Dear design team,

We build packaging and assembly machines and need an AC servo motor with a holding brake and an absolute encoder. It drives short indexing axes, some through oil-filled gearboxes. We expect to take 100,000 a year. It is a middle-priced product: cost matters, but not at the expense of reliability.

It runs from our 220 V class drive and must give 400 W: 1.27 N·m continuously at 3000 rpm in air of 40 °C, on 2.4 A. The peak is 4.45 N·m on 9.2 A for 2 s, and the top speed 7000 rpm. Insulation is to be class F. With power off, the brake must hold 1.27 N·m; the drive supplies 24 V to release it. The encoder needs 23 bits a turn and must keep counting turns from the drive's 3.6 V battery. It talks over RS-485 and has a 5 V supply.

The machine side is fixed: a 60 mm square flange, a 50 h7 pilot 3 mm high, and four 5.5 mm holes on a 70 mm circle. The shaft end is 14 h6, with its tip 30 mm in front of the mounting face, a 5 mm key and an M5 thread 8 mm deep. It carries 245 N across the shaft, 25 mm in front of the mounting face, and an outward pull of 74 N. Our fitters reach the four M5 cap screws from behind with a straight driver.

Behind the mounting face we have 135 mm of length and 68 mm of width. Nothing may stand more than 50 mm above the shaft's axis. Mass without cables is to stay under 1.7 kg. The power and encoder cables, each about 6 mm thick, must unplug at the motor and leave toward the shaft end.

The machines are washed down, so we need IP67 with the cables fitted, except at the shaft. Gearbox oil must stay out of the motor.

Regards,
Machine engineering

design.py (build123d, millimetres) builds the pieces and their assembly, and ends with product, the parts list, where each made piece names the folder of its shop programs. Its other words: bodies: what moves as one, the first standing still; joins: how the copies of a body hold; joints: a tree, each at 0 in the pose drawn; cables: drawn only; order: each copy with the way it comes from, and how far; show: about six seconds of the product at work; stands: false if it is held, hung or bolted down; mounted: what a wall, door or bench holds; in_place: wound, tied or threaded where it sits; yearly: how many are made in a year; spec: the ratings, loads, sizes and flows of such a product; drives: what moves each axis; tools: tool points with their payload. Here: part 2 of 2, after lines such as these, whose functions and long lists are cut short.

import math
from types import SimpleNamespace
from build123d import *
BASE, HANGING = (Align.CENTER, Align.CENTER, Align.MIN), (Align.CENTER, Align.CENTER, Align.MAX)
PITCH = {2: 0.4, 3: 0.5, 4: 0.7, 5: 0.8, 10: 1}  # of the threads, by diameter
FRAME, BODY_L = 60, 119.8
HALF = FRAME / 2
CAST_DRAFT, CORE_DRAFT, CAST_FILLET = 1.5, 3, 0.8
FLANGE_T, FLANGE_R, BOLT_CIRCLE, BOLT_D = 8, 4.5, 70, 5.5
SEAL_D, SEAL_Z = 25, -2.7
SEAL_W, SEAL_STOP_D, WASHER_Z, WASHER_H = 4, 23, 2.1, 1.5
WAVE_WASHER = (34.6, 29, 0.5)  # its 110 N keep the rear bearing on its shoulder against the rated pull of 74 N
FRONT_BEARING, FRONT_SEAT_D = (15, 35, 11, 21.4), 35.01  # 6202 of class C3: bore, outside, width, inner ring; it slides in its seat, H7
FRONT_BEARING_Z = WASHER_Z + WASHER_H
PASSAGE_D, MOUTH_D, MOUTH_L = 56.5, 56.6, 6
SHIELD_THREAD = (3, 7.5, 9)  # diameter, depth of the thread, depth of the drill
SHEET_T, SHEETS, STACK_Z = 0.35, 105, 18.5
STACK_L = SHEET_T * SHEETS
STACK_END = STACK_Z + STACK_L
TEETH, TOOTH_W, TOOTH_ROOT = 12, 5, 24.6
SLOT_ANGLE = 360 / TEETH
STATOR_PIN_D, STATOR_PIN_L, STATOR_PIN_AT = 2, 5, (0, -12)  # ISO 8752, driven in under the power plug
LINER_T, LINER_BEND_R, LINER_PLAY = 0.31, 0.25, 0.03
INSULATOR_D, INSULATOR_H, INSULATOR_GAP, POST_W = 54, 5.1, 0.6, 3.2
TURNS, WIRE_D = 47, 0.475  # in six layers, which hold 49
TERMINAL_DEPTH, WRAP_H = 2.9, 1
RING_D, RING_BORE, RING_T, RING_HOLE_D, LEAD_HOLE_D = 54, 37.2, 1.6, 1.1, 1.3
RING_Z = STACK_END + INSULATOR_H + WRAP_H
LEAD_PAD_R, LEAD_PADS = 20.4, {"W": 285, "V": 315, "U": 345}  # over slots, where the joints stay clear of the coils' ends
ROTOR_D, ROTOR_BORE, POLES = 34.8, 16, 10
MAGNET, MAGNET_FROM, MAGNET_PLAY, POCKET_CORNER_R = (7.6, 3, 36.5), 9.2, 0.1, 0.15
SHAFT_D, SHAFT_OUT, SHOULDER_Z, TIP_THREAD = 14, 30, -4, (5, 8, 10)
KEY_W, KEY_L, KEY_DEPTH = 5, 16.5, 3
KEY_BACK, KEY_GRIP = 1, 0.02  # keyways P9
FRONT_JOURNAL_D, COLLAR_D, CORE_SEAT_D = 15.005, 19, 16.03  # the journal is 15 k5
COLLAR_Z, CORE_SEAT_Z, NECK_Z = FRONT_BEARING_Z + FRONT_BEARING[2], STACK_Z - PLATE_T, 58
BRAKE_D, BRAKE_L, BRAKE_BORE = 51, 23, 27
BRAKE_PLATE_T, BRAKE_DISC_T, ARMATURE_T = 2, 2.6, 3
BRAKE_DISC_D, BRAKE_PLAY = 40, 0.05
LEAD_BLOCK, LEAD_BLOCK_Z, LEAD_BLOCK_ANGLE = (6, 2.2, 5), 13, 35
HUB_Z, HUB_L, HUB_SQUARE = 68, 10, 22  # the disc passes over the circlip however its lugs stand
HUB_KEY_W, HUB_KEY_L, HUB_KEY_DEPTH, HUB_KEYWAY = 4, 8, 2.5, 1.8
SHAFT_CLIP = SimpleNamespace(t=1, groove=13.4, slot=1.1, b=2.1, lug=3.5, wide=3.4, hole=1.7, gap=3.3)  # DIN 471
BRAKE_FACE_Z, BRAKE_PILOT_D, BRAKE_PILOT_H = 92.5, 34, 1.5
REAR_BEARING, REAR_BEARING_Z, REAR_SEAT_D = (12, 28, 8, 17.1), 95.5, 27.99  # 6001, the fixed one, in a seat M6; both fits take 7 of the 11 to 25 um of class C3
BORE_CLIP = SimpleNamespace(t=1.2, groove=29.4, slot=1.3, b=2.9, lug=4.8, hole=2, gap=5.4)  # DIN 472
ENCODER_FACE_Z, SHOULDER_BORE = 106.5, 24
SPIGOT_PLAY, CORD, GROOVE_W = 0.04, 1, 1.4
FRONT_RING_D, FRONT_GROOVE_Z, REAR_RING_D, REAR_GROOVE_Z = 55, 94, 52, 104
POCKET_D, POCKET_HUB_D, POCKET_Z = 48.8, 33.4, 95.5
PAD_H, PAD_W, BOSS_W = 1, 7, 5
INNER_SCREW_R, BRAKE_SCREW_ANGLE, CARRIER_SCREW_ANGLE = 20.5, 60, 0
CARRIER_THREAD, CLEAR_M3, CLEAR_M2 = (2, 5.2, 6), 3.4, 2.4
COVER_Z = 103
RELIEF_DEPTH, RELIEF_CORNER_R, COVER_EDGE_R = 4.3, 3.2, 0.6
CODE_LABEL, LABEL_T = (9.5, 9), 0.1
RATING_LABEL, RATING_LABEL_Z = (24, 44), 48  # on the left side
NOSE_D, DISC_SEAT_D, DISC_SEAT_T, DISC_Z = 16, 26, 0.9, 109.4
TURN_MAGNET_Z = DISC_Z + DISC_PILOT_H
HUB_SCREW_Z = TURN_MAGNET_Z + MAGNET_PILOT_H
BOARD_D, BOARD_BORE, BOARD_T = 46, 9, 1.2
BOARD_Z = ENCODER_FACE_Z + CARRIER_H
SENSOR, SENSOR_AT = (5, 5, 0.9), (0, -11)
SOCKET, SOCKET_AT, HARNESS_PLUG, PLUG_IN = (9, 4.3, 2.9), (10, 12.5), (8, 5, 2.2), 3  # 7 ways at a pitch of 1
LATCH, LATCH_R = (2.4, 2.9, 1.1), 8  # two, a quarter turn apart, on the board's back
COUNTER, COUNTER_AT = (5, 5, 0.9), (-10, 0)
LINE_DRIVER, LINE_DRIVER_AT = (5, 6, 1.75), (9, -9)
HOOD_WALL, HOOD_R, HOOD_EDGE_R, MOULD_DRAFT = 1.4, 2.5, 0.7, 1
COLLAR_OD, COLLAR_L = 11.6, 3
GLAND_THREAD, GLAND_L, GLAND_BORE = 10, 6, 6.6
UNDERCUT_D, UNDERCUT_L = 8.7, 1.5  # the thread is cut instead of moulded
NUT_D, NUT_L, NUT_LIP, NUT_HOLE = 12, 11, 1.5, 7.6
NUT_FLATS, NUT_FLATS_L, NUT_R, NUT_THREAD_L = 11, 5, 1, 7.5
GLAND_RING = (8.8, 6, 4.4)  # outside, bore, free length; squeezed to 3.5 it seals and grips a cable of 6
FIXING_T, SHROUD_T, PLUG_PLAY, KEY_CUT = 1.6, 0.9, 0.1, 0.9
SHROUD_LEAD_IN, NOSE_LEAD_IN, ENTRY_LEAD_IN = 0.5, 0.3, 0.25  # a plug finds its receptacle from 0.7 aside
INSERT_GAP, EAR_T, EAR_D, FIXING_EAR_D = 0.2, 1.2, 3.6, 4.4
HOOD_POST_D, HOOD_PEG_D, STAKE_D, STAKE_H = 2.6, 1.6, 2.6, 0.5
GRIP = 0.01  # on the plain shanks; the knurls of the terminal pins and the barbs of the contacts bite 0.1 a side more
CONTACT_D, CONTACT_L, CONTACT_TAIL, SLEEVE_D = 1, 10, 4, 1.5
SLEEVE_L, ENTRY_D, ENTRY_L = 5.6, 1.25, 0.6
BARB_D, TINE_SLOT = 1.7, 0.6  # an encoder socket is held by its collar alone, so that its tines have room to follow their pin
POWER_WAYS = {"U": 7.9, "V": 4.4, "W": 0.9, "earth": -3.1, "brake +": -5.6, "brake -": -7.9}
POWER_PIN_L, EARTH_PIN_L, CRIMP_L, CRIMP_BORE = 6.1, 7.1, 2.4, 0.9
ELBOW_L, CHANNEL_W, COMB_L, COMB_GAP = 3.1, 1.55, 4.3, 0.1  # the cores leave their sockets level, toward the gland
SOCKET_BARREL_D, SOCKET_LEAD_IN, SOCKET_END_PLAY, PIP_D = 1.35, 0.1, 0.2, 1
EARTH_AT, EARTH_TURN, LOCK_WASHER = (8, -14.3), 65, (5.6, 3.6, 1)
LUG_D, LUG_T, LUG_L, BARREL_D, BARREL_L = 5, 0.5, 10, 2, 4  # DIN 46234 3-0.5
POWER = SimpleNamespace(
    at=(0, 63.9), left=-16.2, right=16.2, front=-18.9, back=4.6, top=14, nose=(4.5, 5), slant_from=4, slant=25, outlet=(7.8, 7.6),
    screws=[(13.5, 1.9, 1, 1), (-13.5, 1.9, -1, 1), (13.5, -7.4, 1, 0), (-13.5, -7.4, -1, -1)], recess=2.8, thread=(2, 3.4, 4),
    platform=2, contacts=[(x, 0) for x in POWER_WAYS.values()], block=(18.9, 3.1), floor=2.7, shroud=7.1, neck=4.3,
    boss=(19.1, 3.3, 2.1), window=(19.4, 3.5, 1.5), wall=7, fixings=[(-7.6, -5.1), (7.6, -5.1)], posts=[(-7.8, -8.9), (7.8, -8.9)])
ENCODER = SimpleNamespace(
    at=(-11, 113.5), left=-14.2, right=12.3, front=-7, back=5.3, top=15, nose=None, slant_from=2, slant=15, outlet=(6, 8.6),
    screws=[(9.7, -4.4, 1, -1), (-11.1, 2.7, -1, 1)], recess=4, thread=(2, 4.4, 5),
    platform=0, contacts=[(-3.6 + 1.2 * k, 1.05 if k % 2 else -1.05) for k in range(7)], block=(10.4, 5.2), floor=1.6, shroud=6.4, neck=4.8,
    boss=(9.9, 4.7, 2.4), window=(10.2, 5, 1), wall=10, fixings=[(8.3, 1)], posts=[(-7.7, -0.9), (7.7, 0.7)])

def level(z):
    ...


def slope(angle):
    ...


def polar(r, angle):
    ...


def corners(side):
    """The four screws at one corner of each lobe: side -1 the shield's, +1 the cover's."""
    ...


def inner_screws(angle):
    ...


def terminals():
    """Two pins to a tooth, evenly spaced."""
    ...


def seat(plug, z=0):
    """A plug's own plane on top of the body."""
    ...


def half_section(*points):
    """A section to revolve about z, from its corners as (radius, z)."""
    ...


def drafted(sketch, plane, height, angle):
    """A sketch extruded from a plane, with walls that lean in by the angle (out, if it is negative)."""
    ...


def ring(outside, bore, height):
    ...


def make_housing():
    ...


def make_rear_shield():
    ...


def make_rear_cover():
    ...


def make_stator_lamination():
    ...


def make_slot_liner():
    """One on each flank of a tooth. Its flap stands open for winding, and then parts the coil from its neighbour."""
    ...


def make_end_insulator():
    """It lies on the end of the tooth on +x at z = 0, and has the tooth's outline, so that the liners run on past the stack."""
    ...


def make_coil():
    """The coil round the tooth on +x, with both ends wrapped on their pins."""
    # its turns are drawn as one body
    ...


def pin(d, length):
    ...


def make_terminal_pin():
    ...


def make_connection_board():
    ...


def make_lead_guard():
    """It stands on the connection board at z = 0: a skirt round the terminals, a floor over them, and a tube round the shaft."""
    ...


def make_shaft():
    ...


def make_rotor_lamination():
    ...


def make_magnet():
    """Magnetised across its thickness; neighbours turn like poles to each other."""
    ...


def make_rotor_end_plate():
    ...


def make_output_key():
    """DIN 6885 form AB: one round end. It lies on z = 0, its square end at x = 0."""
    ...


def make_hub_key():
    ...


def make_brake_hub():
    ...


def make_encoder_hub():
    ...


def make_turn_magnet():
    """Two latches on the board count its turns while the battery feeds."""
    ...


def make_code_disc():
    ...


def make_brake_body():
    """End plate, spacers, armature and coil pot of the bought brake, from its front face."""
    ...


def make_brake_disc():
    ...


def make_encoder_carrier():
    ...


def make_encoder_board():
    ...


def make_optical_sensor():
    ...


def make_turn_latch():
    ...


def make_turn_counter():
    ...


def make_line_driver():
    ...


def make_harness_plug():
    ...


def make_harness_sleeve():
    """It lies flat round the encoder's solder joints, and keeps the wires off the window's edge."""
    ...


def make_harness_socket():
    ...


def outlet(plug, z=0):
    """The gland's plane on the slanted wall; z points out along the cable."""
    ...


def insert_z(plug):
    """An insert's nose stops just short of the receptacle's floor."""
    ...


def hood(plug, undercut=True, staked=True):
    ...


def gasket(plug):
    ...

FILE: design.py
def keyed_block(plug, grow=0):
    """The insert's outline; one corner is cut off, so that it goes in one way only."""
    with BuildSketch() as block:
        Rectangle(plug.block[0] + 2 * grow, plug.block[1] + 2 * grow)
        chamfer(block.vertices().group_by(Axis.Y)[0].sort_by(Axis.X)[0], KEY_CUT + grow / 2)
        fillet(block.vertices(), 0.4 + grow)
    return block.sketch


def ears(plug, places, d):
    """Tabs from the block out to holes beside it."""
    with BuildSketch() as tabs:
        for x, y in places:
            inward = (math.copysign(plug.block[0] / 2 - d / 2, x), 0) if abs(x) > plug.block[0] / 2 else (math.copysign(min(abs(x), plug.block[0] / 2 - d / 2 - 0.1), x), -d / 2)
            with BuildLine() as middle:
                Line((x, y), inward)
            SlotArc(middle.line.edge(), d)
    return tabs.sketch


def receptacle(plug):
    """It stands on z = 0 with its boss in the window."""
    with BuildPart() as part:
        extrude(keyed_block(plug, PLUG_PLAY + SHROUD_T), plug.shroud, taper=MOULD_DRAFT / 2)
        add(drafted(keyed_block(plug, PLUG_PLAY), level(plug.floor), plug.shroud, -MOULD_DRAFT / 2), mode=Mode.SUBTRACT)
        chamfer(part.faces().sort_by(Axis.Z)[-1].inner_wires()[0].edges(), SHROUD_LEAD_IN)
        extrude(ears(plug, plug.fixings, FIXING_EAR_D), FIXING_T)
        with BuildSketch():
            RectangleRounded(*plug.boss[:2], plug.window[2])
        extrude(amount=-plug.boss[2], taper=CORE_DRAFT)
        with Locations(*plug.fixings):
            Cylinder(CLEAR_M2 / 2, FIXING_T, align=BASE, mode=Mode.SUBTRACT)
        with Locations(*plug.contacts):
            Cylinder(CONTACT_D / 2, 2 * plug.shroud, mode=Mode.SUBTRACT)
    return part.part


def wells():
    """The power pins are pushed into these from below, with their leads; the earth's opens to the front."""
    depth = POWER.boss[2]
    with BuildPart() as room:
        with Locations(level(-depth)):
            with Locations(*POWER.contacts):
                Cylinder((SLEEVE_D - GRIP) / 2, depth + CRIMP_L, align=BASE)
            with Locations((POWER_WAYS["earth"], 0)):
                Box(CHANNEL_W, ELBOW_L, depth + SLEEVE_D, align=(Align.CENTER, Align.MAX, Align.MIN))
    return room.part


def comb():
    """The power insert's head: a channel for each socket's crimp. It bears on the hood's ceiling when the plug is pushed home."""
    height = POWER.top - HOOD_WALL - COMB_GAP - insert_z(POWER) - POWER.neck
    with BuildPart() as head:
        with BuildSketch(level(POWER.neck)):
            add(keyed_block(POWER))
            Rectangle(POWER.block[0], COMB_L, align=(Align.CENTER, Align.MAX))
        extrude(amount=height, taper=MOULD_DRAFT / 2)
        with BuildSketch(level(POWER.neck + EAR_T)), Locations(*POWER.contacts):
            Circle(BARB_D / 2 + 2 * GRIP)
            Rectangle(CHANNEL_W, COMB_L, align=(Align.CENTER, Align.MAX))
        extrude(amount=height, mode=Mode.SUBTRACT)
    return head.part


def insert(plug):
    """Its nose is at z = 0."""
    with BuildPart() as part:
        extrude(level(plug.neck) * keyed_block(plug), -plug.neck, taper=MOULD_DRAFT / 2)
        chamfer(part.edges().group_by(Axis.Z)[0], NOSE_LEAD_IN)
        if plug is POWER:
            add(comb())
        else:
            extrude(level(plug.neck) * keyed_block(plug), EAR_T)
        extrude(level(plug.neck) * ears(plug, plug.posts, EAR_D), EAR_T)
        with Locations(*plug.contacts):
            Cone(ENTRY_D / 2 + ENTRY_LEAD_IN, ENTRY_D / 2, ENTRY_LEAD_IN, align=BASE, mode=Mode.SUBTRACT)
            Cylinder(ENTRY_D / 2, ENTRY_L, align=BASE, mode=Mode.SUBTRACT)
            with Locations((0, 0, ENTRY_L)):
                Cylinder((BARB_D - GRIP) / 2, plug.neck + EAR_T, align=BASE, mode=Mode.SUBTRACT)
        with Locations(level(plug.neck)), Locations(*plug.posts):
            Cylinder(HOOD_PEG_D / 2 + PLUG_PLAY, EAR_T, align=BASE, mode=Mode.SUBTRACT)
    return part.part


def make_power_hood():
    return hood(POWER)


def make_encoder_hood():
    return hood(ENCODER)


def make_power_gasket():
    return gasket(POWER)


def make_encoder_gasket():
    return gasket(ENCODER)


def make_power_receptacle():
    with BuildPart() as part:
        add(receptacle(POWER))
        add(wells(), mode=Mode.SUBTRACT)
    return part.part


def make_encoder_receptacle():
    """Its pins are moulded in."""
    return receptacle(ENCODER)


def make_power_insert():
    return insert(POWER)


def make_encoder_insert():
    return insert(ENCODER)


def make_contact_pin():
    return pin(CONTACT_D, CONTACT_L)


def socket_sleeve(plug, length):
    """Two sprung tines; over them the encoder's has a barbed collar that sits in the top of the cavity."""
    tine_l = plug.neck - ENTRY_L
    with BuildPart() as sleeve:
        add(ring(SLEEVE_D, CONTACT_D, length))
        if plug is ENCODER:
            with Locations(level(tine_l)):
                add(ring(BARB_D, CONTACT_D, EAR_T))
        Box(TINE_SLOT, BARB_D, tine_l, align=BASE, mode=Mode.SUBTRACT)  # each tine is set 0.04 inward, and is drawn as the pin spreads it
    return sleeve.part


def make_contact_socket():
    return socket_sleeve(ENCODER, SLEEVE_L)


def elbow(z, d=SLEEVE_D - 2 * GRIP):
    """A crimp barrel that leaves a contact toward -y, at this height."""
    with BuildPart() as barrel:
        with BuildSketch(Plane.XZ), Locations((0, z)):
            Circle(d / 2)
        extrude(amount=ELBOW_L)
        with BuildSketch(Plane.XZ.offset(ELBOW_L)), Locations((0, z)):
            Circle(CRIMP_BORE / 2)
        extrude(amount=0.4 - CRIMP_L, mode=Mode.SUBTRACT)
    return barrel.part


def make_power_pin():
    with BuildPart() as part:
        add(pin(CONTACT_D, POWER_PIN_L))
        Cylinder(SLEEVE_D / 2, CRIMP_L, align=BASE)
        Cylinder(CRIMP_BORE / 2, CRIMP_L - 0.4, align=BASE, mode=Mode.SUBTRACT)
    return part.part


def make_earth_pin():
    with BuildPart() as part:
        add(pin(CONTACT_D, EARTH_PIN_L))
        Cylinder(SLEEVE_D / 2, CRIMP_L, align=BASE)
        add(elbow(SLEEVE_D / 2))
    return part.part


def make_power_socket():
    floor = POWER.neck + EAR_T - ENTRY_L
    with BuildPart() as part:
        add(socket_sleeve(POWER, floor))
        Cone(CONTACT_D / 2 + SOCKET_LEAD_IN, CONTACT_D / 2, SOCKET_LEAD_IN, align=BASE, mode=Mode.SUBTRACT)
        with Locations(level(floor)):
            Cylinder(SLEEVE_D / 2, SLEEVE_D, align=BASE)
        add(elbow(floor + SLEEVE_D / 2, SOCKET_BARREL_D))
    return part.part


def make_gland_nut():
    core = (GLAND_THREAD - PITCH[GLAND_THREAD]) / 2
    with BuildPart() as nut:
        Cone(NUT_D / 2, NUT_D / 2 - NUT_L * slope(MOULD_DRAFT), NUT_L, align=BASE)
        fillet(nut.edges().group_by(Axis.Z)[-1], NUT_R)
        with BuildSketch(level(NUT_L - NUT_FLATS_L)), PolarLocations(NUT_FLATS / 2 + 1, 6):
            Rectangle(2, NUT_D / 2)
        extrude(amount=NUT_FLATS_L, taper=-MOULD_DRAFT, mode=Mode.SUBTRACT)
        revolve(half_section((0, 0), (GLAND_THREAD / 2, 0), (GLAND_THREAD / 2, NUT_THREAD_L), (core, NUT_THREAD_L), (core, NUT_L - NUT_LIP),
                             (NUT_HOLE / 2, NUT_L - NUT_LIP), (NUT_HOLE / 2 + 0.3, NUT_L), (0, NUT_L)), Axis.Z, mode=Mode.SUBTRACT)
    return nut.part


def make_gland_ring():
    return ring(*GLAND_RING)


def lug_end():
    """The mouth of the lug's barrel; z points along the lead."""
    return Plane((0, LUG_L, BARREL_D / 2), x_dir=(1, 0, 0), z_dir=(0, 1, 0))


def make_earth_lug():
    """Its barrel points to +y."""
    with BuildPart() as lug:
        with BuildSketch():
            Circle(LUG_D / 2)
            Rectangle(BARREL_D - 0.4, LUG_L - BARREL_L + 0.5, align=(Align.CENTER, Align.MIN))
            Circle(3.2 / 2, mode=Mode.SUBTRACT)
        extrude(amount=LUG_T)
        with BuildSketch(lug_end()):
            Circle(BARREL_D / 2 - GRIP)
        extrude(amount=-BARREL_L)
    return lug.part


# ---------------------------------------------------------------- standard parts

def bearing_inner(size):
    return ring(size[3], size[0], size[2])


def bearing_outer(size):
    with BuildPart() as outer:
        add(ring(size[1], size[3] + 0.6, size[2]))  # one body with its balls and seals
        chamfer(outer.edges().filter_by(GeomType.CIRCLE).sort_by(SortBy.RADIUS)[-2:], 0.3)
    return outer.part


def make_front_bearing_inner():
    return bearing_inner(FRONT_BEARING)


def make_front_bearing_outer():
    return bearing_outer(FRONT_BEARING)


def make_rear_bearing_inner():
    return bearing_inner(REAR_BEARING)


def make_rear_bearing_outer():
    return bearing_outer(REAR_BEARING)


def make_oil_seal():
    """Its open side, with the garter spring, looks outward at z = 0."""
    r, rim = FRONT_JOURNAL_D / 2, SEAL_D / 2
    with BuildPart() as seal:
        revolve(half_section((rim - 0.3, 0), (rim, 0.4), (rim, SEAL_W - 0.4), (rim - 0.3, SEAL_W), (r + 1.1, SEAL_W), (r + 1, SEAL_W - 1.4), (r, 1.3), (r + 0.8, 0.3),
                             (r + 1.9, 0.3), (r + 2.2, 0.7), (r + 1.8, 1), (r + 1.8, SEAL_W - 1.3), (rim - 1.2, SEAL_W - 1.3), (rim - 1.2, 0.3), (rim - 0.9, 0)), Axis.Z)
        with Locations((0, 0, 1.6)):
            Torus(r + 2.1, 0.5)
    return seal.part


def make_wave_washer():
    outside, bore, thickness = WAVE_WASHER
    wave = (WASHER_H - thickness) / 2
    rims = [Edge.make_spline([(*polar(d / 2, a), wave + wave * math.cos(math.radians(3 * a))) for a in range(0, 360, 10)], periodic=True) for d in (bore, outside)]
    with BuildPart() as washer:
        extrude(Face.make_surface_from_curves(*rims), amount=thickness, dir=(0, 0, 1))
    return washer.part


def make_bore_circlip():
    clip, outer = BORE_CLIP, BORE_CLIP.groove / 2
    reach, across = outer - clip.lug + clip.hole, clip.gap / 2 + clip.hole
    turn = math.asin(across / reach)
    with BuildPart() as part:
        with BuildSketch() as flat:
            Circle(outer + clip.b)
            with Locations((0, -0.2 * clip.b)):
                Circle(outer - 0.8 * clip.b, mode=Mode.SUBTRACT)
            with Locations(Rot(0, 0, math.degrees(turn))), Locations((-clip.gap / 4, -outer)):
                Rectangle(2 * clip.hole + clip.gap / 2, 2 * clip.lug)
            mirror(about=Plane.YZ)
            Circle(outer, mode=Mode.INTERSECT)
            Rectangle(clip.gap, 2 * outer, align=(Align.CENTER, Align.MAX), mode=Mode.SUBTRACT)
            fillet(flat.vertices(), 0.2 * clip.b)
            with Locations(*[(side * across, -reach * math.cos(turn)) for side in (-1, 1)]):
                Circle(clip.hole / 2, mode=Mode.SUBTRACT)
        extrude(amount=clip.t)
    return part.part


def make_shaft_circlip():
    clip, inner = SHAFT_CLIP, SHAFT_CLIP.groove / 2
    across = clip.gap / 2 + clip.wide / 2
    down = math.sqrt((inner + clip.lug - clip.hole) ** 2 - across**2)
    with BuildPart() as part:
        with BuildSketch() as flat:
            with Locations((0, 0.2 * clip.b)):
                Circle(inner + 0.8 * clip.b)
            with Locations((-across, -0.6 * inner), (across, -0.6 * inner)):
                Rectangle(clip.wide, inner + clip.lug, align=(Align.CENTER, Align.MAX))
            Circle(inner + clip.lug, mode=Mode.INTERSECT)
            Circle(inner, mode=Mode.SUBTRACT)
            Rectangle(clip.gap, inner + 2 * clip.lug, align=(Align.CENTER, Align.MAX), mode=Mode.SUBTRACT)
            fillet(flat.vertices(), 0.15 * clip.b)
            with Locations((-across, -down), (across, -down)):
                Circle(clip.hole / 2, mode=Mode.SUBTRACT)
        extrude(amount=clip.t)
    return part.part


def make_lock_washer():
    outside, _, thickness = LOCK_WASHER
    with BuildPart() as washer:
        add(ring(*LOCK_WASHER))
        with Locations(Location((outside / 2, 0, thickness / 2), (30, 0, 0))):
            Box(outside / 2, 0.2, 4 * thickness, mode=Mode.SUBTRACT)  # the slanting split
    return washer.part


def make_stator_pin():
    wall, slot = 0.4, 0.24
    with BuildPart() as part:
        Cylinder(STATOR_PIN_D / 2, STATOR_PIN_L, align=HANGING)
        chamfer(part.edges().filter_by(GeomType.CIRCLE), wall / 2)
        Cylinder(STATOR_PIN_D / 2 - wall, STATOR_PIN_L, align=HANGING, mode=Mode.SUBTRACT)
        Box(STATOR_PIN_D, slot, STATOR_PIN_L, align=(Align.MIN, Align.CENTER, Align.MAX), mode=Mode.SUBTRACT)
    return part.part


def o_ring(bore):
    with BuildPart() as part:
        Torus((bore + CORD) / 2, CORD / 2)
    return part.part


def make_housing_o_ring():
    return o_ring(FRONT_RING_D)


def make_cover_o_ring():
    return o_ring(REAR_RING_D)


def cap_screw(d, length):
    """ISO 4762."""
    head, key = {3: (5.5, 2.5), 4: (7, 3)}[d]
    with BuildPart() as screw:
        revolve(half_section((0, -length), (0.38 * d, -length), (d / 2, 0.12 * d - length), (d / 2, 0), (head / 2, 0), (head / 2, 0.9 * d), (head / 2 - 0.1 * d, d), (0, d)), Axis.Z)
        with BuildSketch(level(d)):
            RegularPolygon(key / 2, 6, major_radius=False)
        extrude(amount=-0.55 * d, mode=Mode.SUBTRACT)
    return screw.part


def pan_screw(d, length):
    """ISO 7045."""
    head, height = {2: (4, 1.6), 3: (5.6, 2.4)}[d]
    with BuildPart() as screw:
        revolve(half_section((0, -length), (0.38 * d, -length), (d / 2, 0.12 * d - length), (d / 2, 0), (head / 2, 0), (head / 2, height), (0, height)), Axis.Z)
        fillet(screw.edges().group_by(Axis.Z)[-1], 0.5 * height)
        with BuildSketch(level(height)):
            Rectangle(d, d / 4)
            Rectangle(d / 4, d)
        extrude(amount=-0.6 * height, mode=Mode.SUBTRACT)
    return screw.part


def label(size):
    with BuildPart() as part:
        with BuildSketch():
            RectangleRounded(*size, 1)
        extrude(amount=LABEL_T)
    return part.part


def make_rating_label():
    return label(RATING_LABEL)


def make_code_label():
    return label(CODE_LABEL)


# name: diameter, length
CAP_SCREWS = {"Shield screw": (3, 12), "Cover screw": (3, 18), "Brake screw": (3, 10), "Hub screw": (4, 10)}
PAN_SCREWS = {"Earth screw": (3, 5), "Board screw": (2, 12), "Receptacle screw": (2, 5), "Power plug screw": (2, 14), "Encoder plug screw": (2, 14)}

# ---------------------------------------------------------------- places

MOTOR = Plane((0, 0, HALF), x_dir=(-1, 0, 0), z_dir=(0, 1, 0)).location  # the shaft points to -y
BRAKE_Z = BRAKE_FACE_Z - BRAKE_L
KEYWAY = Plane((0, 0, 0), x_dir=(0, 0, 1), z_dir=(1, 0, 0)).location


def on_axis(z, x=0, y=0, turn=0):
    return MOTOR * Rot(0, 0, turn) * Pos(x, y, z)


def on_plug(plug, z=0, x=0, y=0):
    return MOTOR * seat(plug).location * Pos(x, y, z)


def on_gland(plug, z):
    return on_plug(plug) * outlet(plug, COLLAR_L + z).location


def point(place):
    return [round(v, 2) for v in place.position]


if __name__ == "__main__":
    stator_sheet, rotor_sheet, liner, insulator, coil = make_stator_lamination(), make_rotor_lamination(), make_slot_liner(), make_end_insulator(), make_coil()
    terminal, magnet, plate, contact, sleeve = make_terminal_pin(), make_magnet(), make_rotor_end_plate(), make_contact_pin(), make_contact_socket()
    nut, gland_ring, power_pin, power_socket = make_gland_nut(), make_gland_ring(), make_power_pin(), make_power_socket()
    latch = make_turn_latch()
    screw = {name: cap_screw(*size) for name, size in CAP_SCREWS.items()} | {name: pan_screw(*size) for name, size in PAN_SCREWS.items()}
    plugs = (POWER, ENCODER)
    ring_z = (GLAND_L + NUT_L - NUT_LIP - GLAND_RING[2]) / 2
    code_z = BODY_L - COVER_EDGE_R - 0.2 - CODE_LABEL[1] / 2
    assembly = Compound(children=[
        on_axis(0) * make_housing(),  # Housing-1
        on_axis(0) * make_rear_shield(),  # Rear shield-1
        on_axis(0) * make_rear_cover(),  # Rear cover-1
        on_axis(SEAL_Z) * make_oil_seal(),  # Oil seal-1
        on_axis(WASHER_Z) * make_wave_washer(),  # Wave washer-1
        on_axis(FRONT_BEARING_Z) * make_front_bearing_outer(),  # Front bearing outer-1
        on_axis(FRONT_BEARING_Z) * make_front_bearing_inner(),  # Front bearing inner-1
        on_axis(REAR_BEARING_Z) * make_rear_bearing_outer(),  # Rear bearing outer-1
        on_axis(REAR_BEARING_Z) * make_rear_bearing_inner(),  # Rear bearing inner-1
        on_axis(REAR_BEARING_Z - BORE_CLIP.t) * make_bore_circlip(),  # Bore circlip-1
        on_axis(FRONT_GROOVE_Z + GROOVE_W / 2) * make_housing_o_ring(),  # Housing O-ring-1
        on_axis(REAR_GROOVE_Z + GROOVE_W / 2) * make_cover_o_ring(),  # Cover O-ring-1
        *[on_axis(COVER_Z, *at) * screw["Shield screw"] for at in corners(-1)],  # Shield screw
        *[on_axis(BODY_L - RELIEF_DEPTH, *at) * screw["Cover screw"] for at in corners(1)],  # Cover screw
        *[on_axis(STACK_Z + k * SHEET_T) * stator_sheet for k in range(SHEETS)],  # Stator lamination
        *[on_axis(STACK_Z + STACK_L / 2, turn=k * SLOT_ANGLE) * Rot(flip, 0, 0) * liner for flip in (0, 180) for k in range(TEETH)],  # Slot liner
        *[on_axis(z, turn=k * SLOT_ANGLE) * Rot(flip, 0, 0) * insulator for z, flip in ((STACK_Z, 180), (STACK_END, 0)) for k in range(TEETH)],  # End insulator
        *[on_axis(STACK_Z, turn=k * SLOT_ANGLE) * coil for k in range(TEETH)],  # Coil
        *[on_axis(STACK_END + INSULATOR_H - TERMINAL_DEPTH, *at) * terminal for at in terminals()],  # Terminal pin
        on_axis(RING_Z) * make_connection_board(),  # Connection board-1
        on_axis(RING_Z + RING_T) * make_lead_guard(),  # Lead guard-1
        on_plug(POWER, POWER.platform, *STATOR_PIN_AT) * make_stator_pin(),  # Stator pin-1
        on_axis(0) * make_shaft(),  # Shaft-1
        on_axis(KEY_BACK - SHAFT_OUT, SHAFT_D / 2 - KEY_DEPTH) * KEYWAY * make_output_key(),  # Output key-1
        *[on_axis(z) * plate for z in (CORE_SEAT_Z, STACK_END)],  # Rotor end plate
        *[on_axis(STACK_Z + k * SHEET_T) * rotor_sheet for k in range(SHEETS)],  # Rotor lamination
        *[on_axis(STACK_Z, MAGNET_FROM + MAGNET[0] / 2, turn=k * 360 / POLES) * magnet for k in range(POLES)],  # Magnet
        on_axis(HUB_Z + HUB_L / 2, SHAFT_D / 2 - HUB_KEY_DEPTH) * KEYWAY * make_hub_key(),  # Hub key-1
        on_axis(HUB_Z) * make_brake_hub(),  # Brake hub-1
        on_axis(HUB_Z + HUB_L + 0.05) * make_shaft_circlip(),  # Shaft circlip-1
        on_axis(BRAKE_Z) * make_brake_body(),  # Brake body-1
        on_axis(BRAKE_Z + BRAKE_PLATE_T + BRAKE_PLAY) * make_brake_disc(),  # Brake disc-1
        *[on_axis(POCKET_Z + PAD_H, *at) * screw["Brake screw"] for at in inner_screws(BRAKE_SCREW_ANGLE)],  # Brake screw
        on_axis(0) * make_encoder_hub(),  # Encoder hub-1
        on_axis(DISC_Z) * make_code_disc(),  # Code disc-1
        on_axis(TURN_MAGNET_Z) * make_turn_magnet(),  # Turn magnet-1
        on_axis(HUB_SCREW_Z) * screw["Hub screw"],  # Hub screw-1
        on_axis(ENCODER_FACE_Z) * make_encoder_carrier(),  # Encoder carrier-1
        on_axis(BOARD_Z) * make_encoder_board(),  # Encoder board-1
        on_axis(BOARD_Z, *SENSOR_AT) * make_optical_sensor(),  # Optical sensor-1
        *[on_axis(BOARD_Z + BOARD_T, LATCH_R, turn=turn) * latch for turn in (0, 90)],  # Turn latch
        on_axis(BOARD_Z + BOARD_T, *COUNTER_AT) * make_turn_counter(),  # Turn counter-1
        on_axis(BOARD_Z + BOARD_T, *LINE_DRIVER_AT) * make_line_driver(),  # Line driver-1
        on_axis(BOARD_Z + BOARD_T, *SOCKET_AT) * make_harness_socket(),  # Harness socket-1
        on_axis(BOARD_Z + BOARD_T + SOCKET[2] / 2, SOCKET_AT[0], SOCKET_AT[1] + SOCKET[1] / 2 - PLUG_IN) * make_harness_plug(),  # Harness plug-1
        *[on_axis(BOARD_Z + BOARD_T, *at) * screw["Board screw"] for at in inner_screws(CARRIER_SCREW_ANGLE)],  # Board screw
        on_plug(POWER, POWER.platform, *EARTH_AT) * Rot(0, 0, EARTH_TURN) * make_earth_lug(),  # Earth lug-1
        on_plug(POWER, POWER.platform + LUG_T, *EARTH_AT) * make_lock_washer(),  # Lock washer-1
        on_plug(POWER, POWER.platform + LUG_T + LOCK_WASHER[2], *EARTH_AT) * screw["Earth screw"],  # Earth screw-1
        on_plug(POWER, POWER.platform) * make_power_receptacle(),  # Power receptacle-1
        on_plug(ENCODER) * make_encoder_receptacle(),  # Encoder receptacle-1
        on_plug(ENCODER, -ENCODER.boss[2]) * make_harness_sleeve(),  # Harness sleeve-1
        *[on_plug(p, p.platform + FIXING_T, *at) * screw["Receptacle screw"] for p in plugs for at in p.fixings],  # Receptacle screw
        *[on_plug(POWER, POWER.platform, x) * power_pin for way, x in POWER_WAYS.items() if way != "earth"],  # Power pin
        on_plug(POWER, POWER.platform, POWER_WAYS["earth"]) * make_earth_pin(),  # Earth pin-1
        *[on_plug(POWER, insert_z(POWER) + ENTRY_L, *at) * power_socket for at in POWER.contacts],  # Power socket
        *[on_plug(ENCODER, -CONTACT_TAIL, *at) * contact for at in ENCODER.contacts],  # Contact pin
        *[on_plug(ENCODER, insert_z(ENCODER) + ENTRY_L, *at) * sleeve for at in ENCODER.contacts],  # Contact socket
        on_plug(POWER, insert_z(POWER)) * make_power_insert(),  # Power insert-1
        on_plug(ENCODER, insert_z(ENCODER)) * make_encoder_insert(),  # Encoder insert-1
        on_plug(POWER) * make_power_gasket(),  # Power gasket-1
        on_plug(ENCODER) * make_encoder_gasket(),  # Encoder gasket-1
        on_plug(POWER) * make_power_hood(),  # Power hood-1
        on_plug(ENCODER) * make_encoder_hood(),  # Encoder hood-1
        *[on_gland(p, ring_z) * gland_ring for p in plugs],  # Gland ring
        *[on_gland(p, 0) * nut for p in plugs],  # Gland nut
        *[on_plug(POWER, POWER.top - POWER.recess, *s[:2]) * screw["Power plug screw"] for s in POWER.screws],  # Power plug screw
        *[on_plug(ENCODER, ENCODER.top - ENCODER.recess, *s[:2]) * screw["Encoder plug screw"] for s in ENCODER.screws],  # Encoder plug screw
        on_axis(RATING_LABEL_Z, HALF) * Plane.YZ.location * make_rating_label(),  # Rating label-1
        on_axis(code_z, HALF - (code_z - COVER_Z) * slope(CAST_DRAFT), turn=180) * Rot(0, -CAST_DRAFT, 0) * Plane.YZ.location * make_code_label(),  # Code label-1
    ])


# ---------------------------------------------------------------- product

REAR, FRONT, UP, DOWN, LEFT, RIGHT = [0, 1, 0], [0, -1, 0], [0, 0, 1], [0, 0, -1], [-1, 0, 0], [1, 0, 0]

HOUSING, SHIELD, COVER, SHAFT = "Housing-1", "Rear shield-1", "Rear cover-1", "Shaft-1"
BLACK_PAINT, BLACK_PLASTIC, PBT = "#1e1e20 paint", "#232325 plastic", "PBT-GF30 V0"
PPS = "PPS-GF40"  # for the mouldings in the winding's class F insulation
BRAKE = "spring-applied holding brake 1.5 N m, 24 V 7.6 W, 51 x 23"
FRONT_BEARING_NAME = "deep groove ball bearing 6202-2RZ C3, 15 x 35 x 11"
REAR_BEARING_NAME = "deep groove ball bearing 6001-2RZ C3, 12 x 28 x 8"


def copies(name, count, first=1):
    return [f"{name}-{k}" for k in range(first, first + count)]


def put(names, way, travel):
    return {"put": [names] if isinstance(names, str) else names, "from": way, "travel": travel}


def made(name, material, finish, **more):
    return {name: {"folder": name.lower().replace(" ", "_"), "material": material, "finish": finish, **more}}


def bought(name, sold_as, material, finish, grams, **more):
    return {name: {"bought": sold_as, "material": material, "finish": finish, "grams": grams, **more}}


def thread(male, d, start, end):
    return {"male": male, "d": d, "pitch": PITCH[d], "from": list(start), "to": list(end)}


def gland_thread(plug):
    return [thread(True, GLAND_THREAD, outlet(plug, COLLAR_L + UNDERCUT_L).origin, outlet(plug, COLLAR_L + GLAND_L).origin)]


def wire(d, colour, *stations):
    """Each station is a place and the way that the wire heads there, both in the motor's coordinates."""
    through = [["frame", point(on_axis(at[2], at[0], at[1])), point(Pos(Vector(-way[0], way[2], way[1]).normalized()))] for at, way in stations]
    return {"d": d, "finish": f"{colour} plastic", "through": through}


def lap(r, z, *angles, sense=1):
    """Stations on a circle about the shaft; sense -1 runs it backwards."""
    return [((*polar(r, angle), z), (*polar(sense, angle + 90), 0)) for angle in angles]


def out_of_well(way, d):
    """From a power pin's crimp down through the window, and back over the guard's edge in a bend of three diameters."""
    x, y, z = seat(POWER, POWER.platform).from_local_coords((POWER_WAYS[way], 0))
    start, bend = math.sqrt((PASSAGE_D / 2) ** 2 - x**2) + 1.7, 3 * d + 0.1
    drop, back = polar(bend, 50)
    return [((x, y, z), (0, -1, 0)), ((x, start, z), (0, -1, 0)), ((x, start - drop, z + bend - back), (0, -back, drop))]


def bend_toward(at, heading, z, r):
    """The station from which a level lead, heading so, bends with this radius to stand along the shaft at a place."""
    return ((at[0] - polar(r, heading)[0], at[1] - polar(r, heading)[1], z), (*polar(1, heading), 0))


def phase_lead(k, phase, colour):
    """It lies along the outside of the guard's channel. Drawn in to the tube, it lifts its pin 12 out of the window, to be pushed into the receptacle."""
    r, top, angle = 27.4 - 1.55 * k, RING_Z + RING_T, LEAD_PADS[phase]
    pad = polar(LEAD_PAD_R, angle)
    return wire(1.3, colour, *out_of_well(phase, 1.3), *lap(24 - 2 * k, top + 3.6, 128 - 8 * k), *lap(r, top + 3.6, 165, 205 + 15 * (2 - k), angle - 38),
                bend_toward(pad, angle + 118, top + 4.6, 4.2), ((*pad, top + 0.4), (0, 0, -1)), ((*pad, top), (0, 0, -1)))


def brake_lead(way, side, colour):
    """It is drawn out through the window as the rotor goes in; the slack for fitting its pin hangs in its own part of the guard's channel."""
    run = Vector(BRAKE_D / 2 + LEAD_BLOCK[1] / 2 + 0.1, side * 0.65).rotate(Axis.Z, LEAD_BLOCK_ANGLE)
    z, bend = RING_Z + RING_T + 2.3, 3.3
    return wire(1, colour, *out_of_well(way, 1), *lap(20.5 + 0.7 * side, z + 0.4, 59, sense=-1), bend_toward((run.X, run.Y), LEAD_BLOCK_ANGLE - 18, z, bend),
                ((run.X, run.Y, z + bend), (0, 0, 1)), ((run.X, run.Y, BRAKE_Z + LEAD_BLOCK_Z), (0, 0, 1)))


def earth_lead():
    """It stays on the platform, crimped to its pin and its lug; the lug is screwed down once the receptacle sits."""
    platform, x = seat(POWER, POWER.platform), POWER_WAYS["earth"]
    barrel, forward = Plane(platform.location * Pos(*EARTH_AT) * Rot(0, 0, EARTH_TURN) * lug_end().location), tuple(-platform.y_dir)
    return wire(1.3, "green", (tuple(platform.from_local_coords((x, -ELBOW_L, SLEEVE_D / 2))), forward),
                (tuple(platform.from_local_coords((x - 0.3, -6.4, SLEEVE_D / 2))), forward), (tuple(barrel.origin), tuple(-barrel.z_dir)))


def harness_wire(k, colour):
    """One lap round the board's rim lets the cover be held aside while the harness is plugged in."""
    r, z, over = BOARD_D / 2 + 0.7 + 0.65 * (2 - k // 3), BOARD_Z + 0.65 * (k % 3), BOARD_Z + BOARD_T + 2.3
    x, y, bend = SOCKET_AT[0] + 3 - k, SOCKET_AT[1] + SOCKET[1] / 2 - PLUG_IN + HARNESS_PLUG[1], 6.2 - 0.6 * k
    start = tuple(seat(ENCODER, -CONTACT_TAIL).from_local_coords(ENCODER.contacts[k]))
    below = (start[0] + 0.7, math.sqrt(r**2 - start[0] ** 2), (start[2] + z) / 2)
    return wire(0.6, colour, (start, (0, -1, 0)), (below, (0.55 + 0.08 * k, -0.85, 0)), *lap(r, z, 20 + 4 * k, -20, -75, -130, sense=-1), *lap(r, z + 2, 180, sense=-1),
                *lap(y + bend, over, 130, sense=-1), ((x - bend, y + bend, over), (1, 0, 0)), ((x, y, BOARD_Z + BOARD_T + SOCKET[2] / 2), (0, -1, 0)))


STATOR_SHEETS, ROTOR_SHEETS = copies("Stator lamination", SHEETS), copies("Rotor lamination", SHEETS)
COILS, LINERS, TERMINALS, MAGNETS = copies("Coil", TEETH), copies("Slot liner", 2 * TEETH), copies("Terminal pin", 2 * TEETH), copies("Magnet", POLES)
FRONT_INSULATORS, REAR_INSULATORS = copies("End insulator", TEETH), copies("End insulator", TEETH, TEETH + 1)
PINS = {"Power": [*copies("Power pin", 5), "Earth pin-1"], "Encoder": copies("Contact pin", 7)}
SLEEVES = {"Power": copies("Power socket", 6), "Encoder": copies("Contact socket", 7)}
BOARD_CHIPS = [*copies("Turn latch", 2), "Turn counter-1", "Line driver-1"]


# Every screw but the earth's is set in thread locker: the motor shakes and runs both ways
LOCKED = {"Shield screw": [HOUSING] * 4, "Cover screw": [SHIELD] * 4, "Brake screw": ["Brake body-1"] * 3, "Board screw": [SHIELD] * 3, "Hub screw": [SHAFT],
          "Receptacle screw": [HOUSING, HOUSING, COVER], "Power plug screw": [HOUSING] * 4, "Encoder plug screw": [COVER] * 2}


def plug_steps(name, plug, number):
    out = [round(v, 4) for v in outlet(plug).z_dir]
    return [
        {"group": f"{name} insert", "steps": [{"put": [f"{name} insert-1"]}, put(SLEEVES[name], UP, 10)]},
        {"group": f"{name} plug", "steps": [{"put": [f"{name} hood-1"]}, put(f"@{name} insert", DOWN, 15), put(f"Gland ring-{number}", out, 10), put(f"Gland nut-{number}", out, 15)]},
        put(f"{name} gasket-1", UP, 15), put(f"@{name} plug", UP, 20), put(copies(f"{name} plug screw", len(plug.screws)), UP, 20)]


product = {
    "name": "AC servo motor, 400 W, 60 mm flange, with brake",
    "yearly": 100000,
    "pieces": {
        # the mounting face and all seats are machined after painting and are bright; a piece has one outer finish
        **made("Housing", "aluminium A380", BLACK_PAINT, inside="aluminium"), **made("Rear shield", "aluminium A380", BLACK_PAINT), **made("Rear cover", "aluminium A380", BLACK_PAINT),
        **made("Shaft", "steel C45", "bright steel", threads=[thread(False, TIP_THREAD[0], (0, 0, -SHAFT_OUT), (0, 0, TIP_THREAD[1] - SHAFT_OUT))]),
        **made("Stator lamination", "electrical steel M270-35A", "steel"), **made("Rotor lamination", "electrical steel M270-35A", "steel"),
        **made("Rotor end plate", "stainless steel 304", "stainless steel"),
        **made("End insulator", PPS, "#d9d2bb plastic"), **made("Lead guard", PPS, "#d9d2bb plastic"),
        **made("Connection board", "FR4", "green"), **made("Encoder board", "FR4", "green"),
        **made("Brake hub", "sintered steel", "steel"), **made("Encoder hub", "aluminium 6061-T6", "aluminium"), **made("Encoder carrier", PBT, BLACK_PLASTIC),
        **made("Power receptacle", PBT, BLACK_PLASTIC), **made("Encoder receptacle", PBT, BLACK_PLASTIC),
        **made("Power insert", PBT, BLACK_PLASTIC), **made("Encoder insert", PBT, BLACK_PLASTIC),
        **made("Power hood", PBT, BLACK_PLASTIC, threads=gland_thread(POWER), set=True), **made("Encoder hood", PBT, BLACK_PLASTIC, threads=gland_thread(ENCODER), set=True),
        **made("Power gasket", "rubber NBR", "black rubber"), **made("Encoder gasket", "rubber NBR", "black rubber"), **made("Gland ring", "rubber NBR", "black rubber"),
        **made("Gland nut", "zinc", "#85868a chrome", threads=[thread(False, GLAND_THREAD, (0, 0, 0), (0, 0, NUT_THREAD_L))]),
        **bought("Coil", f"enamelled copper winding wire {WIRE_D} mm, class 180, {TURNS} turns", "copper", "copper", 7.7),
        **bought("Slot liner", f"slot liner, aramid-polyester-aramid laminate {LINER_T} mm, class F, cut and creased", "PET", "white plastic", 0.3),
        **bought("Magnet", "NdFeB block magnet N48SH 36.5 x 7.6 x 3", "steel", "nickel", 6.2),
        **bought("Terminal pin", "tinned brass terminal pin 0.8 x 6, knurled", "brass", "tin", 0.03),
        # the peak of 9.2 A for 2 s warms a power contact by about 10 K
        **bought("Power pin", "gilt brass crimp pin contact 1 x 6.1, barbed, 7.5 A", "brass", "gold", 0.05),
        **bought("Earth pin", "gilt brass right-angle crimp pin contact 1 x 7.1, leading, barbed, 7.5 A", "brass", "gold", 0.09),
        **bought("Power socket", "gilt bronze right-angle crimp socket contact for 1 mm pins, 7.5 A", "phosphor bronze", "gold", 0.09),
        **bought("Contact pin", "gilt brass pin contact 1 x 10, 7.5 A", "brass", "gold", 0.07),
        **bought("Contact socket", "gilt bronze crimp socket contact for 1 mm pins, barbed, 7.5 A", "phosphor bronze", "gold", 0.05),
        **bought("Brake body", BRAKE, "steel", "zinc steel", 228, threads=[thread(False, 3, (*at, BRAKE_L), (*at, BRAKE_L - SHIELD_THREAD[1])) for at in inner_screws(BRAKE_SCREW_ANGLE)]),
        **bought("Brake disc", BRAKE, "bakelite", "#5a4a38 plastic", 5),
        **bought("Code disc", "reflective glass code disc 28 x 12 x 1, absolute and sine tracks", "glass", "chrome", 1.3),
        # at rated load in air of 40 C the encoder's room reaches about 100 C
        **bought("Optical sensor", "reflective optical encoder chip with its LED and 23-bit interpolator, 125 C, QFN 5 x 5", "plastic", "black plastic", 0.07),
        **bought("Turn latch", "magnetoresistive latch, senses along the board, 5 mT, 1 kHz, 2 uA, 125 C, SOT-23", "plastic", "black plastic", 0.01),
        **bought("Turn counter", "microcontroller, 5 uA asleep, 125 C, QFN 5 x 5", "plastic", "black plastic", 0.07),
        **bought("Line driver", "RS-485 transceiver, 5 V, 125 C, SO-8", "plastic", "black plastic", 0.08),
        **bought("Turn magnet", "ring magnet 12 x 8 x 1.5, magnetised across, neodymium N35SH, 150 C", "steel", "nickel", 0.7),
        **bought("Harness socket", "wire-to-board socket, pitch 1, 7 ways, side entry, 125 C", "PPS-GF40", "white plastic", 0.15),
        **bought("Harness plug", "wire-to-board plug, pitch 1, 7 ways, keyed, 125 C", "PBT-GF30", "white plastic", 0.1),
        **bought("Harness sleeve", "acrylic-coated glass sleeving 7 x 0.3, class F", "acrylic", "white plastic", 0.04),
        **bought("Earth lug", "bare ring terminal DIN 46234 3-0.5, 0.5 mm2, M3", "copper", "tin", 0.2),
        **bought("Lock washer", "spring lock washer M3, DIN 7980, square section, 3.1 x 5.6 x 1", "zinc steel", "zinc steel", 0.102),
        **bought("Stator pin", "slotted spring pin ISO 8752 2 x 5, heavy duty, 2.82 kN", "spring steel", "oiled spring steel", 0.07, flexible=True),
        **bought("Oil seal", "rotary shaft seal 15 x 25 x 4, type A, FKM", "rubber FKM", "#a8754f rubber", 2.5),
        **bought("Wave washer", "wave spring washer for bearing 6202, 34.6 x 29 x 0.5, 110 N", "spring steel", "bright steel", 1.1, flexible=True),
        **bought("Bore circlip", "bore circlip DIN 472 28 x 1.2, groove 29.4 x 1.3", "spring steel", "blackened spring steel", 1.777, flexible=True),
        **bought("Shaft circlip", "shaft circlip DIN 471 14 x 1, groove 13.4 x 1.1", "spring steel", "blackened spring steel", 0.65, flexible=True),
        **bought("Output key", "parallel key DIN6885 AB 5 x 5 x 16.5, steel C45", "steel C45", "blackened steel", 3.1),
        **bought("Hub key", "parallel key DIN6885 A 4 x 4 x 8, steel C45", "steel C45", "bright steel", 0.9),
        **bought("Rating label", "self-adhesive polyester label 44 x 24", "PET", "#b9bbbd plastic", 0.15),
        **bought("Code label", "self-adhesive polyester label 9.5 x 9", "PET", "#2c2c2e plastic", 0.01),
        **bought("Front bearing inner", FRONT_BEARING_NAME, "bearing steel 100Cr6", "bright steel", 13), **bought("Front bearing outer", FRONT_BEARING_NAME, "bearing steel 100Cr6", "bright steel", 32),
        **bought("Rear bearing inner", REAR_BEARING_NAME, "bearing steel 100Cr6", "bright steel", 6), **bought("Rear bearing outer", REAR_BEARING_NAME, "bearing steel 100Cr6", "bright steel", 16),
        "Housing O-ring": {"bought": f"ORING {FRONT_RING_D}x{CORD}"}, "Cover O-ring": {"bought": f"ORING {REAR_RING_D}x{CORD}"},
        **{name: {"bought": f"ISO4762 M{d}x{length}"} for name, (d, length) in CAP_SCREWS.items()},
        **{name: {"bought": f"ISO7045 M{d}x{length}"} for name, (d, length) in PAN_SCREWS.items()},
    },
    "bodies": {
        "frame": [HOUSING],
        "rotor": [SHAFT, "Output key-1", "Front bearing inner-1", "Rear bearing inner-1", *copies("Rotor end plate", 2), *ROTOR_SHEETS, *MAGNETS,
                  "Hub key-1", "Brake hub-1", "Shaft circlip-1", "Brake disc-1", "Encoder hub-1", "Code disc-1", "Turn magnet-1", "Hub screw-1"],
    },
    "joins": [
        # the sheets of both stacks are bonded by their own varnish
        *[[a, b, "glue"] for stack in (STATOR_SHEETS, ROTOR_SHEETS) for a, b in zip(stack, stack[1:])],
        # the housing is heated to 160 C and shrunk on, not pressed
        *[[sheet, HOUSING, "press"] for sheet in STATOR_SHEETS], ["Stator pin-1", HOUSING, "press"],
        *[[part, SHAFT, "press"] for part in (*ROTOR_SHEETS, *copies("Rotor end plate", 2), "Front bearing inner-1", "Rear bearing inner-1", "Output key-1", "Hub key-1")],
        *[[magnet, ROTOR_SHEETS[SHEETS // 2], "glue"] for magnet in MAGNETS],
        ["Rotor end plate-1", ROTOR_SHEETS[0], "glue"], ["Rotor end plate-2", ROTOR_SHEETS[-1], "glue"],
        *[[part, sheet, "glue"] for parts, sheet in ((FRONT_INSULATORS, STATOR_SHEETS[0]), (REAR_INSULATORS, STATOR_SHEETS[-1])) for part in parts],
        *[[liner, coil, "glue"] for liner, coil in zip(LINERS, 2 * COILS)], ["Lead guard-1", "Connection board-1", "glue"],
        *[[coil, insulator, "tie"] for coil, insulator in zip(COILS, REAR_INSULATORS)],
        *[[end, other, how] for k, end in enumerate(TERMINALS) for other, how in ((REAR_INSULATORS[k // 2], "press"), (COILS[k // 2], "solder"), ("Connection board-1", "solder"))],
        ["Oil seal-1", HOUSING, "press"],  # its rubber rim is 0.2 over the bore, and is drawn as fitted
        ["Front bearing outer-1", HOUSING, "rests"],  # it slides in its seat, between the wave washer's push and its own balls
        ["Rear bearing outer-1", SHIELD, "press"], ["Code disc-1", "Encoder hub-1", "glue"], ["Turn magnet-1", "Encoder hub-1", "glue"],
        *[[f"{name}-{k}", tapped_in, "glue"] for name, pieces in LOCKED.items() for k, tapped_in in enumerate(pieces, 1)],
        *[[part, "Encoder board-1", "solder"] for part in ("Optical sensor-1", *BOARD_CHIPS)], ["Harness socket-1", "Encoder board-1", "solder"], ["Harness plug-1", "Harness socket-1", "press"],
        ["Harness sleeve-1", "Encoder receptacle-1", "glue"],
        *[["Encoder receptacle-1", part, "overmould"] for part in PINS["Encoder"]], *[[part, "Power receptacle-1", "press"] for part in PINS["Power"]],
        *[[part, "Encoder insert-1", "press"] for part in SLEEVES["Encoder"]],  # the power sockets are shut in between insert and hood
        *[[f"{name} hood-1", f"{name} insert-1", "stake"] for name in PINS],
        ["Rating label-1", HOUSING, "glue"], ["Code label-1", COVER, "glue"],
    ],
    "joints": [{"name": "shaft", "type": "hinge", "on": "frame", "moves": "rotor", "at": [0, 0, HALF], "axis": FRONT}],
    # With its magnets at 90 C the air gap carries 1.34 N m at 2.4 A and 4.6 N m at 9.2 A; 7000 rpm, with field weakening, at the most.
    "drives": [{"joint": "shaft", "by": [STATOR_SHEETS[SHEETS // 2], ROTOR_SHEETS[SHEETS // 2]], "rated": 1.27, "peak": 4.45, "speed": 42000, "brake": True}],
    "tools": [{"on": SHAFT, "at": [0, -25, HALF], "payload_kg": 25}],
    # Every rail comes from the servo drive, which stands in its own cabinet with the fuses, the overload trip and the stop circuit (safe torque off, dynamic braking).
    # Phases: inverter, 220 V class, 2.4 A, 9.2 A for 2 s -> power pins 4 U, 3 V, 2 W -> crimped 0.5 mm2 leads -> connection board -> 12 coils in star.
    # Earth: power pin 1 -> 0.5 mm2 lead -> lug, lock washer and screw in the housing; shield and cover lie on bare faces.
    # Brake: 24 V 0.32 A from the drive's brake relay -> power pins 5 and 6 -> two 0.25 mm2 leads. It falls in when they are dead.
    # Encoder: 5 V 60 mA on pins 5 and 6, 3.6 V battery on 3 and 4 (9 uA at rest, for the turn latches and their counter alone), RS-485 pair on 1 and 2, screen on 7 -> seven 0.05 mm2 wires -> encoder board.
    "cables": [
        earth_lead(), phase_lead(0, "U", "red"), phase_lead(1, "V", "yellow"), phase_lead(2, "W", "blue"), brake_lead("brake +", -1, "brown"), brake_lead("brake -", 1, "white"),
        *[harness_wire(k, colour) for k, colour in enumerate(("blue", "purple", "brown", "black", "red", "orange", "grey"))],
    ],
    "order": [
        {"put": [HOUSING]},
        {"group": "stator", "steps": [
            {"put": STATOR_SHEETS[:1]}, *[put(sheet, REAR, 5) for sheet in STATOR_SHEETS[1:]],
            put(FRONT_INSULATORS, FRONT, 10), put(REAR_INSULATORS, REAR, 10), put(LINERS[:TEETH], REAR, 50), put(LINERS[TEETH:], REAR, 50), put(TERMINALS, REAR, 10),
            {"put": COILS, "in_place": "wound"}, put("Connection board-1", REAR, 10), put("Lead guard-1", REAR, 15)]},
        # the phase leads are laid in the guard's channel and out through the window while the housing is still open
        put("@stator", REAR, 90), put("Stator pin-1", UP, 10), put("Wave washer-1", REAR, 100),
        {"group": "shield", "steps": [
            {"put": [SHIELD]}, put(["Rear bearing inner-1", "Rear bearing outer-1"], FRONT, 20), put("Bore circlip-1", FRONT, 10),
            put("Housing O-ring-1", FRONT, 10), put("Cover O-ring-1", REAR, 10)]},
        {"group": "rotor core", "steps": [{"put": ROTOR_SHEETS[:1]}, *[put(sheet, REAR, 5) for sheet in ROTOR_SHEETS[1:]], put(MAGNETS, REAR, 40)]},
        {"group": "rotor", "steps": [
            {"put": [SHAFT]}, put("Rotor end plate-1", REAR, 95), put("@rotor core", REAR, 95), put("Rotor end plate-2", REAR, 60),
            put(["Front bearing inner-1", "Front bearing outer-1"], FRONT, 50), put("Hub key-1", LEFT, 10), put("Brake hub-1", REAR, 45), put("Shaft circlip-1", REAR, 35),
            # the brake, released by 24 V, is slid onto its hub in sight; only then does a sleeve press on the rear bearing's inner ring
            put(["Brake body-1", "Brake disc-1"], REAR, 45), put("@shield", REAR, 20), put(copies("Brake screw", 3), REAR, 25)]},
        put("@rotor", REAR, 130), put(copies("Shield screw", 4), REAR, 20),
        put("Oil seal-1", FRONT, 40), put("Output key-1", LEFT, 10),
        {"group": "Power receptacle", "steps": [{"put": ["Power receptacle-1"]}, put(PINS["Power"], DOWN, 10)]},
        put("@Power receptacle", UP, 10), put(copies("Receptacle screw", 2), UP, 15),
        put("Earth lug-1", UP, 10), put("Lock washer-1", UP, 10), put("Earth screw-1", UP, 10),
        put("Encoder carrier-1", REAR, 10), put("Encoder hub-1", REAR, 15), put("Hub screw-1", REAR, 20),
        # the shaft is turned in its own bearings under a microscope, and the disc is pushed until its track runs true within 3 um; light then sets the glue
        put("Code disc-1", REAR, 10), put("Turn magnet-1", REAR, 10),
        {"group": "encoder board", "steps": [{"put": ["Encoder board-1"]}, put("Optical sensor-1", FRONT, 5), put(BOARD_CHIPS, REAR, 5), put("Harness socket-1", REAR, 5)]},
        put("@encoder board", REAR, 10), put(copies("Board screw", 3), REAR, 20),  # the error that is left is measured against a reference encoder, and stored
        {"group": "Encoder receptacle", "steps": [{"put": ["Encoder receptacle-1"]}, put(PINS["Encoder"], UP, 15), put("Harness sleeve-1", DOWN, 10)]},
        {"group": "cover", "steps": [{"put": [COVER]}, put("@Encoder receptacle", UP, 10), put("Receptacle screw-3", UP, 15)]},
        put("Harness plug-1", UP, 15), put("@cover", REAR, 20), put(copies("Cover screw", 4), REAR, 25),
        *plug_steps("Power", POWER, 1), *plug_steps("Encoder", ENCODER, 2),
        put("Rating label-1", LEFT, 5), put("Code label-1", RIGHT, 5),
    ],
    "show": [{"move": {"shaft": 90}, "seconds": 0.6}, {"move": {"shaft": 180}, "seconds": 0.6}, {"move": {"shaft": 270}, "seconds": 0.6},
             {"move": {"shaft": 0}, "seconds": 1.2}, {"move": {"shaft": 1440}, "seconds": 3, "steady": True}],
    "stands": False, "mounted": [HOUSING],
    "spec": {
        "size": [BODY_L + SHAFT_OUT, FRAME, FRAME + ENCODER.top], "grams": 1480, "volts": 220, "watts": 400,
        "ip": 67,  # with the cables in their glands, and not at the shaft
        "mates": [[HOUSING, f"PCD {BOLT_CIRCLE}"], [SHAFT, "M5"]],
        "loads": [{"on": SHAFT, "newtons": 245, "way": DOWN, "at": [0, -25, HALF]}, {"on": SHAFT, "newtons": 74, "way": FRONT, "at": [0, -SHAFT_OUT, HALF]},
                  {"joint": "shaft", "newton_metres": 4.45}],
    },
}
